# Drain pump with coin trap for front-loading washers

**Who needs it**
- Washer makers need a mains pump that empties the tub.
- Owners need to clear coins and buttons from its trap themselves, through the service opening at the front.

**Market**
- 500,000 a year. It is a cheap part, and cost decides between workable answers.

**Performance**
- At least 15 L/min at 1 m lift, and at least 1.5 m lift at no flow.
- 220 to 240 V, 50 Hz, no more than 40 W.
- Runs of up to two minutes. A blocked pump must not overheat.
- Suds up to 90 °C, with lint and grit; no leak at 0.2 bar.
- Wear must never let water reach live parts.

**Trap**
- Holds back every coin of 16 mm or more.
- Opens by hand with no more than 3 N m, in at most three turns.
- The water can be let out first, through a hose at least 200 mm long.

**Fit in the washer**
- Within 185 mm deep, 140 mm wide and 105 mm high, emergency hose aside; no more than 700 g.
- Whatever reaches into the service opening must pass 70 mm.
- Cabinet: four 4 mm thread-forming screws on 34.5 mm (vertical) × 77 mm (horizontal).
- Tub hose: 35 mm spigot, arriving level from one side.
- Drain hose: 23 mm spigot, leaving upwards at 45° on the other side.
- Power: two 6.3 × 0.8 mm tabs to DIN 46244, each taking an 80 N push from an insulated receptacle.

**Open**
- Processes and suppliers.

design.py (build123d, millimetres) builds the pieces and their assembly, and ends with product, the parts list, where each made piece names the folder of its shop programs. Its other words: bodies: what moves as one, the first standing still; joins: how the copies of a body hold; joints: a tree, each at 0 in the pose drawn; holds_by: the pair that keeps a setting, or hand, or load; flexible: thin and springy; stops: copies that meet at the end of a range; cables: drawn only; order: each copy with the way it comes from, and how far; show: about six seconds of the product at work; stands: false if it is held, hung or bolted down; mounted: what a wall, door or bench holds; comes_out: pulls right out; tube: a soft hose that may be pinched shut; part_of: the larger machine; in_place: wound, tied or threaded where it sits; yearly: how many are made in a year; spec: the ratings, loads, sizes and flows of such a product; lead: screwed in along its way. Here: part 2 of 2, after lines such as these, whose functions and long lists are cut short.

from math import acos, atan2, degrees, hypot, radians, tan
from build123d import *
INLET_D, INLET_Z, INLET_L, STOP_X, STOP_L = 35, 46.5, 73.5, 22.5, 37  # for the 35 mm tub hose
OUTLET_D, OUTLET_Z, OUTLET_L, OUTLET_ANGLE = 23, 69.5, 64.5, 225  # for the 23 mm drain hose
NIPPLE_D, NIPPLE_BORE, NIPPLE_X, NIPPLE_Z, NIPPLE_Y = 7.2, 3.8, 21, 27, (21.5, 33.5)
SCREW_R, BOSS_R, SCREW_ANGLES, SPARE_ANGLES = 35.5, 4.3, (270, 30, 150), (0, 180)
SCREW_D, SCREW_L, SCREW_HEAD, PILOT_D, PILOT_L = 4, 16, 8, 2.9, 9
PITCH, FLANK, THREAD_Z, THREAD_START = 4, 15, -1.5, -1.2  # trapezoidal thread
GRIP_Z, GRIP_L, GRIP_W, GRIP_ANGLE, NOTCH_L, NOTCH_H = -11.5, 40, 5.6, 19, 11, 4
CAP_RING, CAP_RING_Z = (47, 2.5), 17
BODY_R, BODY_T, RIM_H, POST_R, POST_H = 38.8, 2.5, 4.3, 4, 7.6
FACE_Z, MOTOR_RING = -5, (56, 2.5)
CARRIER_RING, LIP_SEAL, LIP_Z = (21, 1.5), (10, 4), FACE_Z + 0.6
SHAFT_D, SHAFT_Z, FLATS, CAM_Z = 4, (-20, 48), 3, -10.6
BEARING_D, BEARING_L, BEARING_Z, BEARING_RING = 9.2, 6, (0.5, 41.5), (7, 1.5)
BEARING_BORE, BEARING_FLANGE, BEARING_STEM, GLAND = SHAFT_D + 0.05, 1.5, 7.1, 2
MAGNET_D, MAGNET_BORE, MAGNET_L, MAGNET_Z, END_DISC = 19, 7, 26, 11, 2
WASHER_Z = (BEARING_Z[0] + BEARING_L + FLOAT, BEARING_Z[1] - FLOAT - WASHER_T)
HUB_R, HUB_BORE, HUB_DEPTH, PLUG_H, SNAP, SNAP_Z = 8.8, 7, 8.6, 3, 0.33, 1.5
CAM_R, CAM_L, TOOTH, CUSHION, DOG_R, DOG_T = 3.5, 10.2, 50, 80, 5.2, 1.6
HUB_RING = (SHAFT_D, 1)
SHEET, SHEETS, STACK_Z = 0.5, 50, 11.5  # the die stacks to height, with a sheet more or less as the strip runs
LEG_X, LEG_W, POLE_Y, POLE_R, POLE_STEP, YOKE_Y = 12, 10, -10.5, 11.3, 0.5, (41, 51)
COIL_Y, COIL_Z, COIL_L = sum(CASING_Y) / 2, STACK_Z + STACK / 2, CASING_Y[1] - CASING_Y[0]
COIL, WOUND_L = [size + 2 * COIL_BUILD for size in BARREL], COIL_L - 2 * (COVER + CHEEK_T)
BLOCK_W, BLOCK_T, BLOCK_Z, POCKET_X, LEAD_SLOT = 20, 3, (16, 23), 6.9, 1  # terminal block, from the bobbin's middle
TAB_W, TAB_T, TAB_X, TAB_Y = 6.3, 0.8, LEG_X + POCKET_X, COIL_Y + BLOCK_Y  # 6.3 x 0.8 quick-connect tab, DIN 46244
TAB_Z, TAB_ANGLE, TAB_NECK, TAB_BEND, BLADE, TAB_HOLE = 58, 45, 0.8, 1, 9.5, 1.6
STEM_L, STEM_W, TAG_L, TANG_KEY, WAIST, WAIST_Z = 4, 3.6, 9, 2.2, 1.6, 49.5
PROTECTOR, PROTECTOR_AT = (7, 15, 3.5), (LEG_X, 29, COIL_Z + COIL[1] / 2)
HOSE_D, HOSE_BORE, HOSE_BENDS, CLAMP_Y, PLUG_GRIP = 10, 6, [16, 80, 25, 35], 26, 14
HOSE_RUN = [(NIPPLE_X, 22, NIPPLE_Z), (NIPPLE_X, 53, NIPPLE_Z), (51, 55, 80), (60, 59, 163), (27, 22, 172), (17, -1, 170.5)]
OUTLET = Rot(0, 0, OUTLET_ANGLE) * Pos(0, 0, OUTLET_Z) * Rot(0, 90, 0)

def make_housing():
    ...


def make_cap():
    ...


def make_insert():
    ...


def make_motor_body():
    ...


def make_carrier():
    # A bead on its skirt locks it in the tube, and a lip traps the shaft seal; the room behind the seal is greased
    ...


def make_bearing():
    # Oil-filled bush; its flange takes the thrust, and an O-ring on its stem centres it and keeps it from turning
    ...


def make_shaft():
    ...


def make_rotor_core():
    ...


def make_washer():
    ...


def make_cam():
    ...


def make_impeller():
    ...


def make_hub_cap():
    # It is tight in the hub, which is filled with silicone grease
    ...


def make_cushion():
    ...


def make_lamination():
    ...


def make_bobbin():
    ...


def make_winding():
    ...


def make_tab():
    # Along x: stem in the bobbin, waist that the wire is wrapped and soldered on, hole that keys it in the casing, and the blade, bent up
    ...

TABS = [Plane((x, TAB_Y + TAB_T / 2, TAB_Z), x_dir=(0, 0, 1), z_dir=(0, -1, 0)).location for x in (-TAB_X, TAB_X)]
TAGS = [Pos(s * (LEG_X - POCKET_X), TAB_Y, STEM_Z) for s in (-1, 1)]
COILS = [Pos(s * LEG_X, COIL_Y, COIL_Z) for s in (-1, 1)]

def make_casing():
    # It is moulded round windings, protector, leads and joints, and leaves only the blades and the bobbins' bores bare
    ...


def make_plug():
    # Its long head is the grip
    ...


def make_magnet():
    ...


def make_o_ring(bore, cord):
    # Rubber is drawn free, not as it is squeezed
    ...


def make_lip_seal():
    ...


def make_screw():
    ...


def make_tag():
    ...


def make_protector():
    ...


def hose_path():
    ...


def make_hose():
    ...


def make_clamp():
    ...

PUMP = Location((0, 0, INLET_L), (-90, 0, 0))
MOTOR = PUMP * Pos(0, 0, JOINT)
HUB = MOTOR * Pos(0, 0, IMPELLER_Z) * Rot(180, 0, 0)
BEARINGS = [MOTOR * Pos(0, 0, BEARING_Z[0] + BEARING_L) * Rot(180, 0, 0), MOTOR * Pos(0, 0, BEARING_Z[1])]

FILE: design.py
if __name__ == "__main__":
    bearing, washer, lamination, tag = make_bearing(), make_washer(), make_lamination(), make_tag()
    bobbin, winding, tab, screw, path = make_bobbin(), make_winding(), make_tab(), make_screw(), hose_path()
    assembly = Compound(children=[
        PUMP * make_housing(),  # Housing-1
        PUMP * Rot(0, 0, GRIP_ANGLE) * make_cap(),  # Filter cap-1
        PUMP * Pos(0, 0, CAP_RING_Z) * make_o_ring(*CAP_RING),  # Cap seal-1
        PUMP * make_insert(),  # Filter insert-1
        MOTOR * make_motor_body(),  # Motor body-1
        MOTOR * Pos(0, 0, FACE_Z + 1.4) * make_o_ring(*MOTOR_RING),  # Motor O-ring-1
        *[MOTOR * Rot(0, 0, a) * Pos(SCREW_R, 0, POST_H) * screw for a in SCREW_ANGLES],  # Motor screw
        MOTOR * make_carrier(),  # Bearing carrier-1
        MOTOR * make_o_ring(*CARRIER_RING),  # Carrier O-ring-1
        MOTOR * Pos(0, 0, LIP_Z) * make_lip_seal(),  # Lip seal-1
        *[place * bearing for place in BEARINGS],  # Bearing
        *[place * Pos(0, 0, BEARING_FLANGE + GLAND / 2) * make_o_ring(*BEARING_RING) for place in BEARINGS],  # Bearing O-ring
        *[MOTOR * Pos(0, 0, z) * washer for z in WASHER_Z],  # Thrust washer
        MOTOR * Pos(0, 0, SHAFT_Z[0]) * make_shaft(),  # Shaft-1
        MOTOR * Pos(0, 0, MAGNET_Z) * make_magnet(),  # Magnet-1
        MOTOR * Pos(0, 0, MAGNET_Z) * make_rotor_core(),  # Rotor core-1
        MOTOR * Pos(0, 0, CAM_Z) * Rot(180, 0, 0) * make_cam(),  # Drive cam-1
        HUB * Rot(0, 0, -CUSHION / 2) * make_impeller(),  # Impeller-1
        HUB * Rot(0, 0, -CUSHION / 2) * Pos(0, 0, PLUG_H) * make_cushion(),  # Cushion-1
        HUB * make_hub_cap(),  # Hub cap-1
        HUB * Pos(0, 0, PLUG_H - 0.8) * make_o_ring(*HUB_RING),  # Hub O-ring-1
        *[MOTOR * Pos(0, 0, STACK_Z + k * SHEET) * lamination for k in range(SHEETS)],  # Lamination
        *[MOTOR * place * bobbin for place in COILS],  # Bobbin
        *[MOTOR * place * winding for place in COILS],  # Winding
        *[MOTOR * place * tab for place in TABS],  # Terminal tab
        *[MOTOR * place * tag for place in TAGS],  # Solder tag
        MOTOR * Pos(PROTECTOR_AT) * make_protector(),  # Thermal protector-1
        MOTOR * make_casing(),  # Coil casing-1
        PUMP * make_hose(),  # Drain hose-1
        PUMP * Pos(NIPPLE_X, CLAMP_Y, NIPPLE_Z) * Rot(-90, 0, 0) * make_clamp(),  # Hose clamp-1
        PUMP * Plane(path @ 1, z_dir=path % 1).location * make_plug(),  # Hose plug-1
    ])


def made(folder, material, finish, **more):
    return {"folder": folder, "material": material, "finish": finish, **more}

def o_ring(size, rubber="EPDM"):
    return {"bought": "ORING %gx%g" % size, "material": f"rubber {rubber}", "finish": "black rubber"}


def at(place, *point):
    return list((place * Pos(*point)).position)


def put(copy, way, travel):
    return {"put": [copy], "from": way, "travel": travel}


def lead(*points):
    spots = [Vector(at(MOTOR, *p)) for p in points]
    ways = [(b - a).normalized() for a, b in zip(spots, spots[1:])]
    return {"d": 0.6, "finish": "copper", "through": [["frame", list(p), list(w)] for p, w in zip(spots, ways + ways[-1:])]}


FRONT, BACK, ABOVE, BELOW = [0, -1, 0], [0, 1, 0], [0, 0, 1], [0, 0, -1]
AXIS = {"at": at(PUMP, 0, 0, 0), "axis": BACK}
HOSE_END = list(Vector(at(PUMP, *HOSE_RUN[-1])) - Vector(at(PUMP, *HOSE_RUN[-2])))
COIL_BACK, TAG_X, WIRE_Y = PROTECTOR_AT[2], LEG_X - POCKET_X, TAB_Y - TAB_T / 2
COIL_END, PROTECTOR_END = COIL_Y + WOUND_L / 2 - 0.5, PROTECTOR_AT[1] + PROTECTOR[1] / 2
FREE_TURN = 360 - TOOTH - CUSHION
UNSCREW = 3 * 360  # the thread is free after two and a half turns; cap and insert are then pulled out
WHITE, BLACK = "#e4e5e4 plastic", "#141414 plastic"

product = {
    "name": "Washing machine drain pump",
    "yearly": 500000,
    "pieces": {
        "Housing": made("housing", "PP", WHITE),
        "Filter cap": made("filter_cap", "PP", BLACK),
        "Filter insert": made("filter_insert", "PP", WHITE),
        "Motor body": made("motor_body", "PP V0", "#737b86 plastic"),
        "Bearing carrier": made("bearing_carrier", "acetal (POM)", WHITE),
        "Bearing": made("bearing", "sintered bronze", "bronze"),  # oil-filled for life
        "Thrust washer": made("thrust_washer", "stainless steel 304", "stainless steel"),
        "Shaft": made("shaft", "stainless steel 420", "stainless steel"),
        "Rotor core": made("rotor_core", "PBT-GF30", "#e6dcb4 plastic"),
        "Drive cam": made("drive_cam", "acetal (POM)", WHITE),
        "Impeller": made("impeller", "acetal (POM)", "#2fb5a8 plastic"),
        "Cushion": made("cushion", "rubber NBR", "black rubber"),
        "Hub cap": made("hub_cap", "acetal (POM)", WHITE),
        "Lamination": made("lamination", "electrical steel M400-50A", "blackened steel"),  # the strip comes insulated on both faces; blackening protects the cut edges
        "Bobbin": made("bobbin", "PBT-GF30 V0", BLACK),
        "Terminal tab": made("terminal_tab", "brass C260", "tin"),
        "Coil casing": made("coil_casing", "PBT-GF30 V0", "#dcdcda plastic"),  # a hot tool fuses its seams with the bobbins
        "Hose plug": made("hose_plug", "PP", BLACK),
        "Cap seal": {**o_ring(CAP_RING), "bought": "ORING %gx%g, PTFE-coated" % CAP_RING},  # fitted with silicone grease; the coating keeps it slippery when that is washed out
        "Motor O-ring": o_ring(MOTOR_RING),
        "Carrier O-ring": o_ring(CARRIER_RING, "NBR"),
        "Bearing O-ring": o_ring(BEARING_RING, "NBR"),
        "Hub O-ring": o_ring(HUB_RING),
        "Lip seal": {"bought": "shaft lip seal 4 x 10 x 4, greased", "material": "rubber NBR", "finish": "black rubber"},
        "Motor screw": {"bought": f"thread-forming screw for plastics {SCREW_D} x {SCREW_L}, pan head, blunt end", "material": "steel", "finish": "zinc steel",
                        "threads": [{"male": True, "d": SCREW_D, "pitch": -1.8, "from": [0, 0, 0], "to": [0, 0, -SCREW_L]}]},
        "Solder tag": {"bought": f"solder tag {STEM_W} x {TAB_T} x {TAG_L}, tinned brass", "material": "brass", "finish": "tin"},
        "Magnet": {"bought": "ferrite ring magnet 19 x 7 x 26, keyed bore, two poles", "material": "ferrite", "finish": "dark grey", "grams": 31},
        "Winding": {"bought": "enamelled copper wire 0.22, class F, 1840 turns, 79 ohm, taped", "material": "copper", "finish": "black plastic", "grams": 62},
        "Thermal protector": {"bought": "bimetal thermal protector 250 V 2 A, opens at 130 C, sealed case", "finish": WHITE, "grams": 1.5},
        "Drain hose": {"bought": "EPDM hose 6 x 10, 235 long", "material": "rubber EPDM", "finish": "black rubber", "tube": HOSE_D},
        "Hose clamp": {"bought": "spring band hose clip 10", "material": "spring steel", "finish": "zinc steel", "flexible": True},
    },
    "bodies": {
        "frame": ["Housing-1"],
        "rotor": ["Shaft-1", "Magnet-1", "Rotor core-1", "Drive cam-1", "Thrust washer-1", "Thrust washer-2"],  # the washers are loose on the shaft and only ride with it
        "impeller": ["Impeller-1", "Cushion-1", "Hub cap-1", "Hub O-ring-1"],
        "cap": ["Filter cap-1", "Cap seal-1", "Filter insert-1"],
    },
    "joins": [
        ["Rotor core-1", "Shaft-1", "overmould"], ["Rotor core-1", "Magnet-1", "overmould"],
        ["Drive cam-1", "Shaft-1", "press"], ["Bearing carrier-1", "Motor body-1", "press"],  # each is also locked by a bead in a groove
        ["Hub cap-1", "Impeller-1", "snap"], ["Coil casing-1", "Motor body-1", "snap"],
        ["Filter insert-1", "Filter cap-1", "snap"],
        ["Bearing O-ring-1", "Bearing carrier-1", "press"], ["Bearing O-ring-2", "Motor body-1", "press"], ["Lip seal-1", "Bearing carrier-1", "press"],
        ["Winding-1", "Bobbin-1", "linked"], ["Winding-2", "Bobbin-2", "linked"],
        *[[f"{piece}-{k}", f"Bobbin-{k}", "press"] for piece in ("Terminal tab", "Solder tag") for k in (1, 2)],
        *[["Coil casing-1", f"{piece}-{k}", "overmould"] for piece in ("Bobbin", "Winding", "Terminal tab", "Solder tag") for k in (1, 2)],
        ["Coil casing-1", "Thermal protector-1", "overmould"],
        *[[f"Lamination-{k}", f"Lamination-{k + 1}", "press"] for k in range(1, SHEETS)],
        ["Lamination-1", "Motor body-1", "press"],
        ["Thermal protector-1", "Winding-2", "glue"],  # held by the winding's adhesive tape
        ["Drain hose-1", "Housing-1", "clamp"], ["Hose clamp-1", "Drain hose-1", "clamp"], ["Hose plug-1", "Drain hose-1", "press"],
    ],
    "joints": [
        {"name": "rotor", "type": "hinge", "on": "frame", "moves": "rotor", **AXIS},
        {"name": "coupling", "type": "hinge", "on": "rotor", "moves": "impeller", **AXIS, "range": [0, FREE_TURN], "holds_by": "load"},
        {"name": "cap", "type": "screw", "on": "frame", "moves": "cap", **AXIS, "pitch": PITCH, "range": [-UNSCREW, 0], "comes_out": True, "holds_by": ["Cap seal-1", "Housing-1"]},
    ],
    "stops": [
        {"joint": "coupling", "at": 0, "between": ["Cushion-1", "Drive cam-1"]},
        {"joint": "coupling", "at": FREE_TURN, "between": ["Cushion-1", "Drive cam-1"]},
        {"joint": "cap", "at": 0, "between": ["Filter cap-1", "Housing-1"]},
    ],
    # Left tab, left winding, left tag, right winding, right tag, protector, right tab; all joints are soldered in the open, before the casing is moulded
    "cables": [
        lead((-TAB_X, WIRE_Y, WAIST_Z), (-LEG_X, WIRE_Y, WAIST_Z - 1.5), (-LEG_X, COIL_END, COIL_BACK)),
        lead((-TAG_X - 2, COIL_END, COIL_BACK), (-TAG_X - 1, COIL_END, WAIST_Z - 2), (-TAG_X, WIRE_Y, WAIST_Z)),
        lead((-TAG_X, WIRE_Y, WAIST_Z - 1), (-1.5, WIRE_Y - 1, COIL_BACK + 3), (2.5, COIL_END, COIL_BACK - 1.8)),
        lead((LEG_X, COIL_END, COIL_BACK), (LEG_X, WIRE_Y, WAIST_Z - 1.5), (TAG_X, WIRE_Y, WAIST_Z)),
        lead((TAG_X + 1, WIRE_Y, WAIST_Z - 1), (LEG_X - 2.5, COIL_END, WAIST_Z - 2), (LEG_X - 2, PROTECTOR_END, COIL_BACK + 2)),
        lead((LEG_X + 2, PROTECTOR_END, COIL_BACK + 2), (LEG_X + 3, COIL_END, WAIST_Z - 2), (TAB_X, WIRE_Y, WAIST_Z)),
    ],

    # The die stacks the core, and rotor core and casing are moulded round their inserts
    "order": [
        {"group": "core", "steps": [{"put": ["Lamination-1"]}, *[put(f"Lamination-{k + 1}", BACK, 5) for k in range(1, SHEETS)]]},
        *[{"group": f"coil {k}", "steps": [{"put": [f"Bobbin-{k}"]}, {"put": [f"Terminal tab-{k}", f"Solder tag-{k}"], "from": BACK, "travel": 8}, {"put": [f"Winding-{k}"], "in_place": "wound"}]} for k in (1, 2)],
        {"group": "coils", "steps": [{"put": ["@coil 1", "@coil 2"]}, put("Thermal protector-1", BACK, 20), put("Coil casing-1", BACK, 65)]},
        {"group": "stator", "steps": [{"put": ["@core"]}, put("@coils", ABOVE, 58)]},
        *[{"group": f"bearing {k}", "steps": [{"put": [f"Bearing-{k}"]}, put(f"Bearing O-ring-{k}", way, 6)]} for k, way in ((1, FRONT), (2, BACK))],
        {"group": "carrier", "steps": [{"put": ["Bearing carrier-1"]}, put("@bearing 1", BACK, 10), put("Lip seal-1", FRONT, 10), put("Carrier O-ring-1", FRONT, 10)]},
        {"group": "hub cap", "steps": [{"put": ["Hub cap-1"]}, put("Hub O-ring-1", FRONT, 5)]},
        {"group": "impeller", "steps": [{"put": ["Impeller-1"]}, put("Cushion-1", BACK, 12)]},
        {"group": "rotor", "steps": [{"put": ["Shaft-1"]}, put("Magnet-1", BACK, 40), put("Rotor core-1", BACK, 45), put("Thrust washer-1", FRONT, 30), put("Thrust washer-2", BACK, 10), put("@carrier", FRONT, 30),
                                     put("@hub cap", FRONT, 16), put("Drive cam-1", FRONT, 12), put("@impeller", FRONT, 16)]},
        {"group": "motor", "steps": [{"put": ["Motor body-1"]}, put("@bearing 2", FRONT, 55), put("@rotor", FRONT, 55), put("@stator", BACK, 50), put("Motor O-ring-1", FRONT, 22)]},
        {"group": "cap", "steps": [{"put": ["Filter cap-1"]}, put("Cap seal-1", BACK, 12), put("Filter insert-1", BACK, 8)]},
        {"put": ["Housing-1"]},
        put("@motor", BACK, 25),
        {"put": [f"Motor screw-{k}" for k in (1, 2, 3)], "from": BACK, "travel": 20},
        {**put("@cap", FRONT, 66), "lead": PITCH, "at": AXIS["at"]},
        {"group": "hose", "steps": [{"put": ["Drain hose-1"]}, put("Hose clamp-1", ABOVE, 10), put("Hose plug-1", HOSE_END, 14)]},
        put("@hose", BELOW, 15),
    ],
    "show": [
        {"move": {"rotor": -FREE_TURN, "coupling": FREE_TURN}, "seconds": 0.5},
        {"move": {"rotor": -2160}, "seconds": 1.5, "steady": True},
        {"move": {"cap": -UNSCREW}, "seconds": 2},
        {"move": {"cap": 0}, "seconds": 2},
    ],
    "stands": False,
    "mounted": ["Housing-1"],
    "part_of": "washing machine",
    "spec": {
        "volts": 230, "watts": 35, "grams": 597,
        "loads": [{"in": "Housing-1", "bar": 0.2}, {"joint": "cap", "newton_metres": 3}, {"joint": "rotor", "newton_metres": 0.06},
                  {"on": "Terminal tab-1", "newtons": 80, "way": list(-Vector(BACK).rotate(Axis.X, TAB_ANGLE))}],  # pushing a 6.3 receptacle on
        "flows": [{"of": "water", "bar": 0.2, "in": at(PUMP, 0, INLET_L - 15, INLET_Z), "out": at(PUMP * OUTLET, 0, 0, OUTLET_L - 15), "bore": 16}],
    },
}
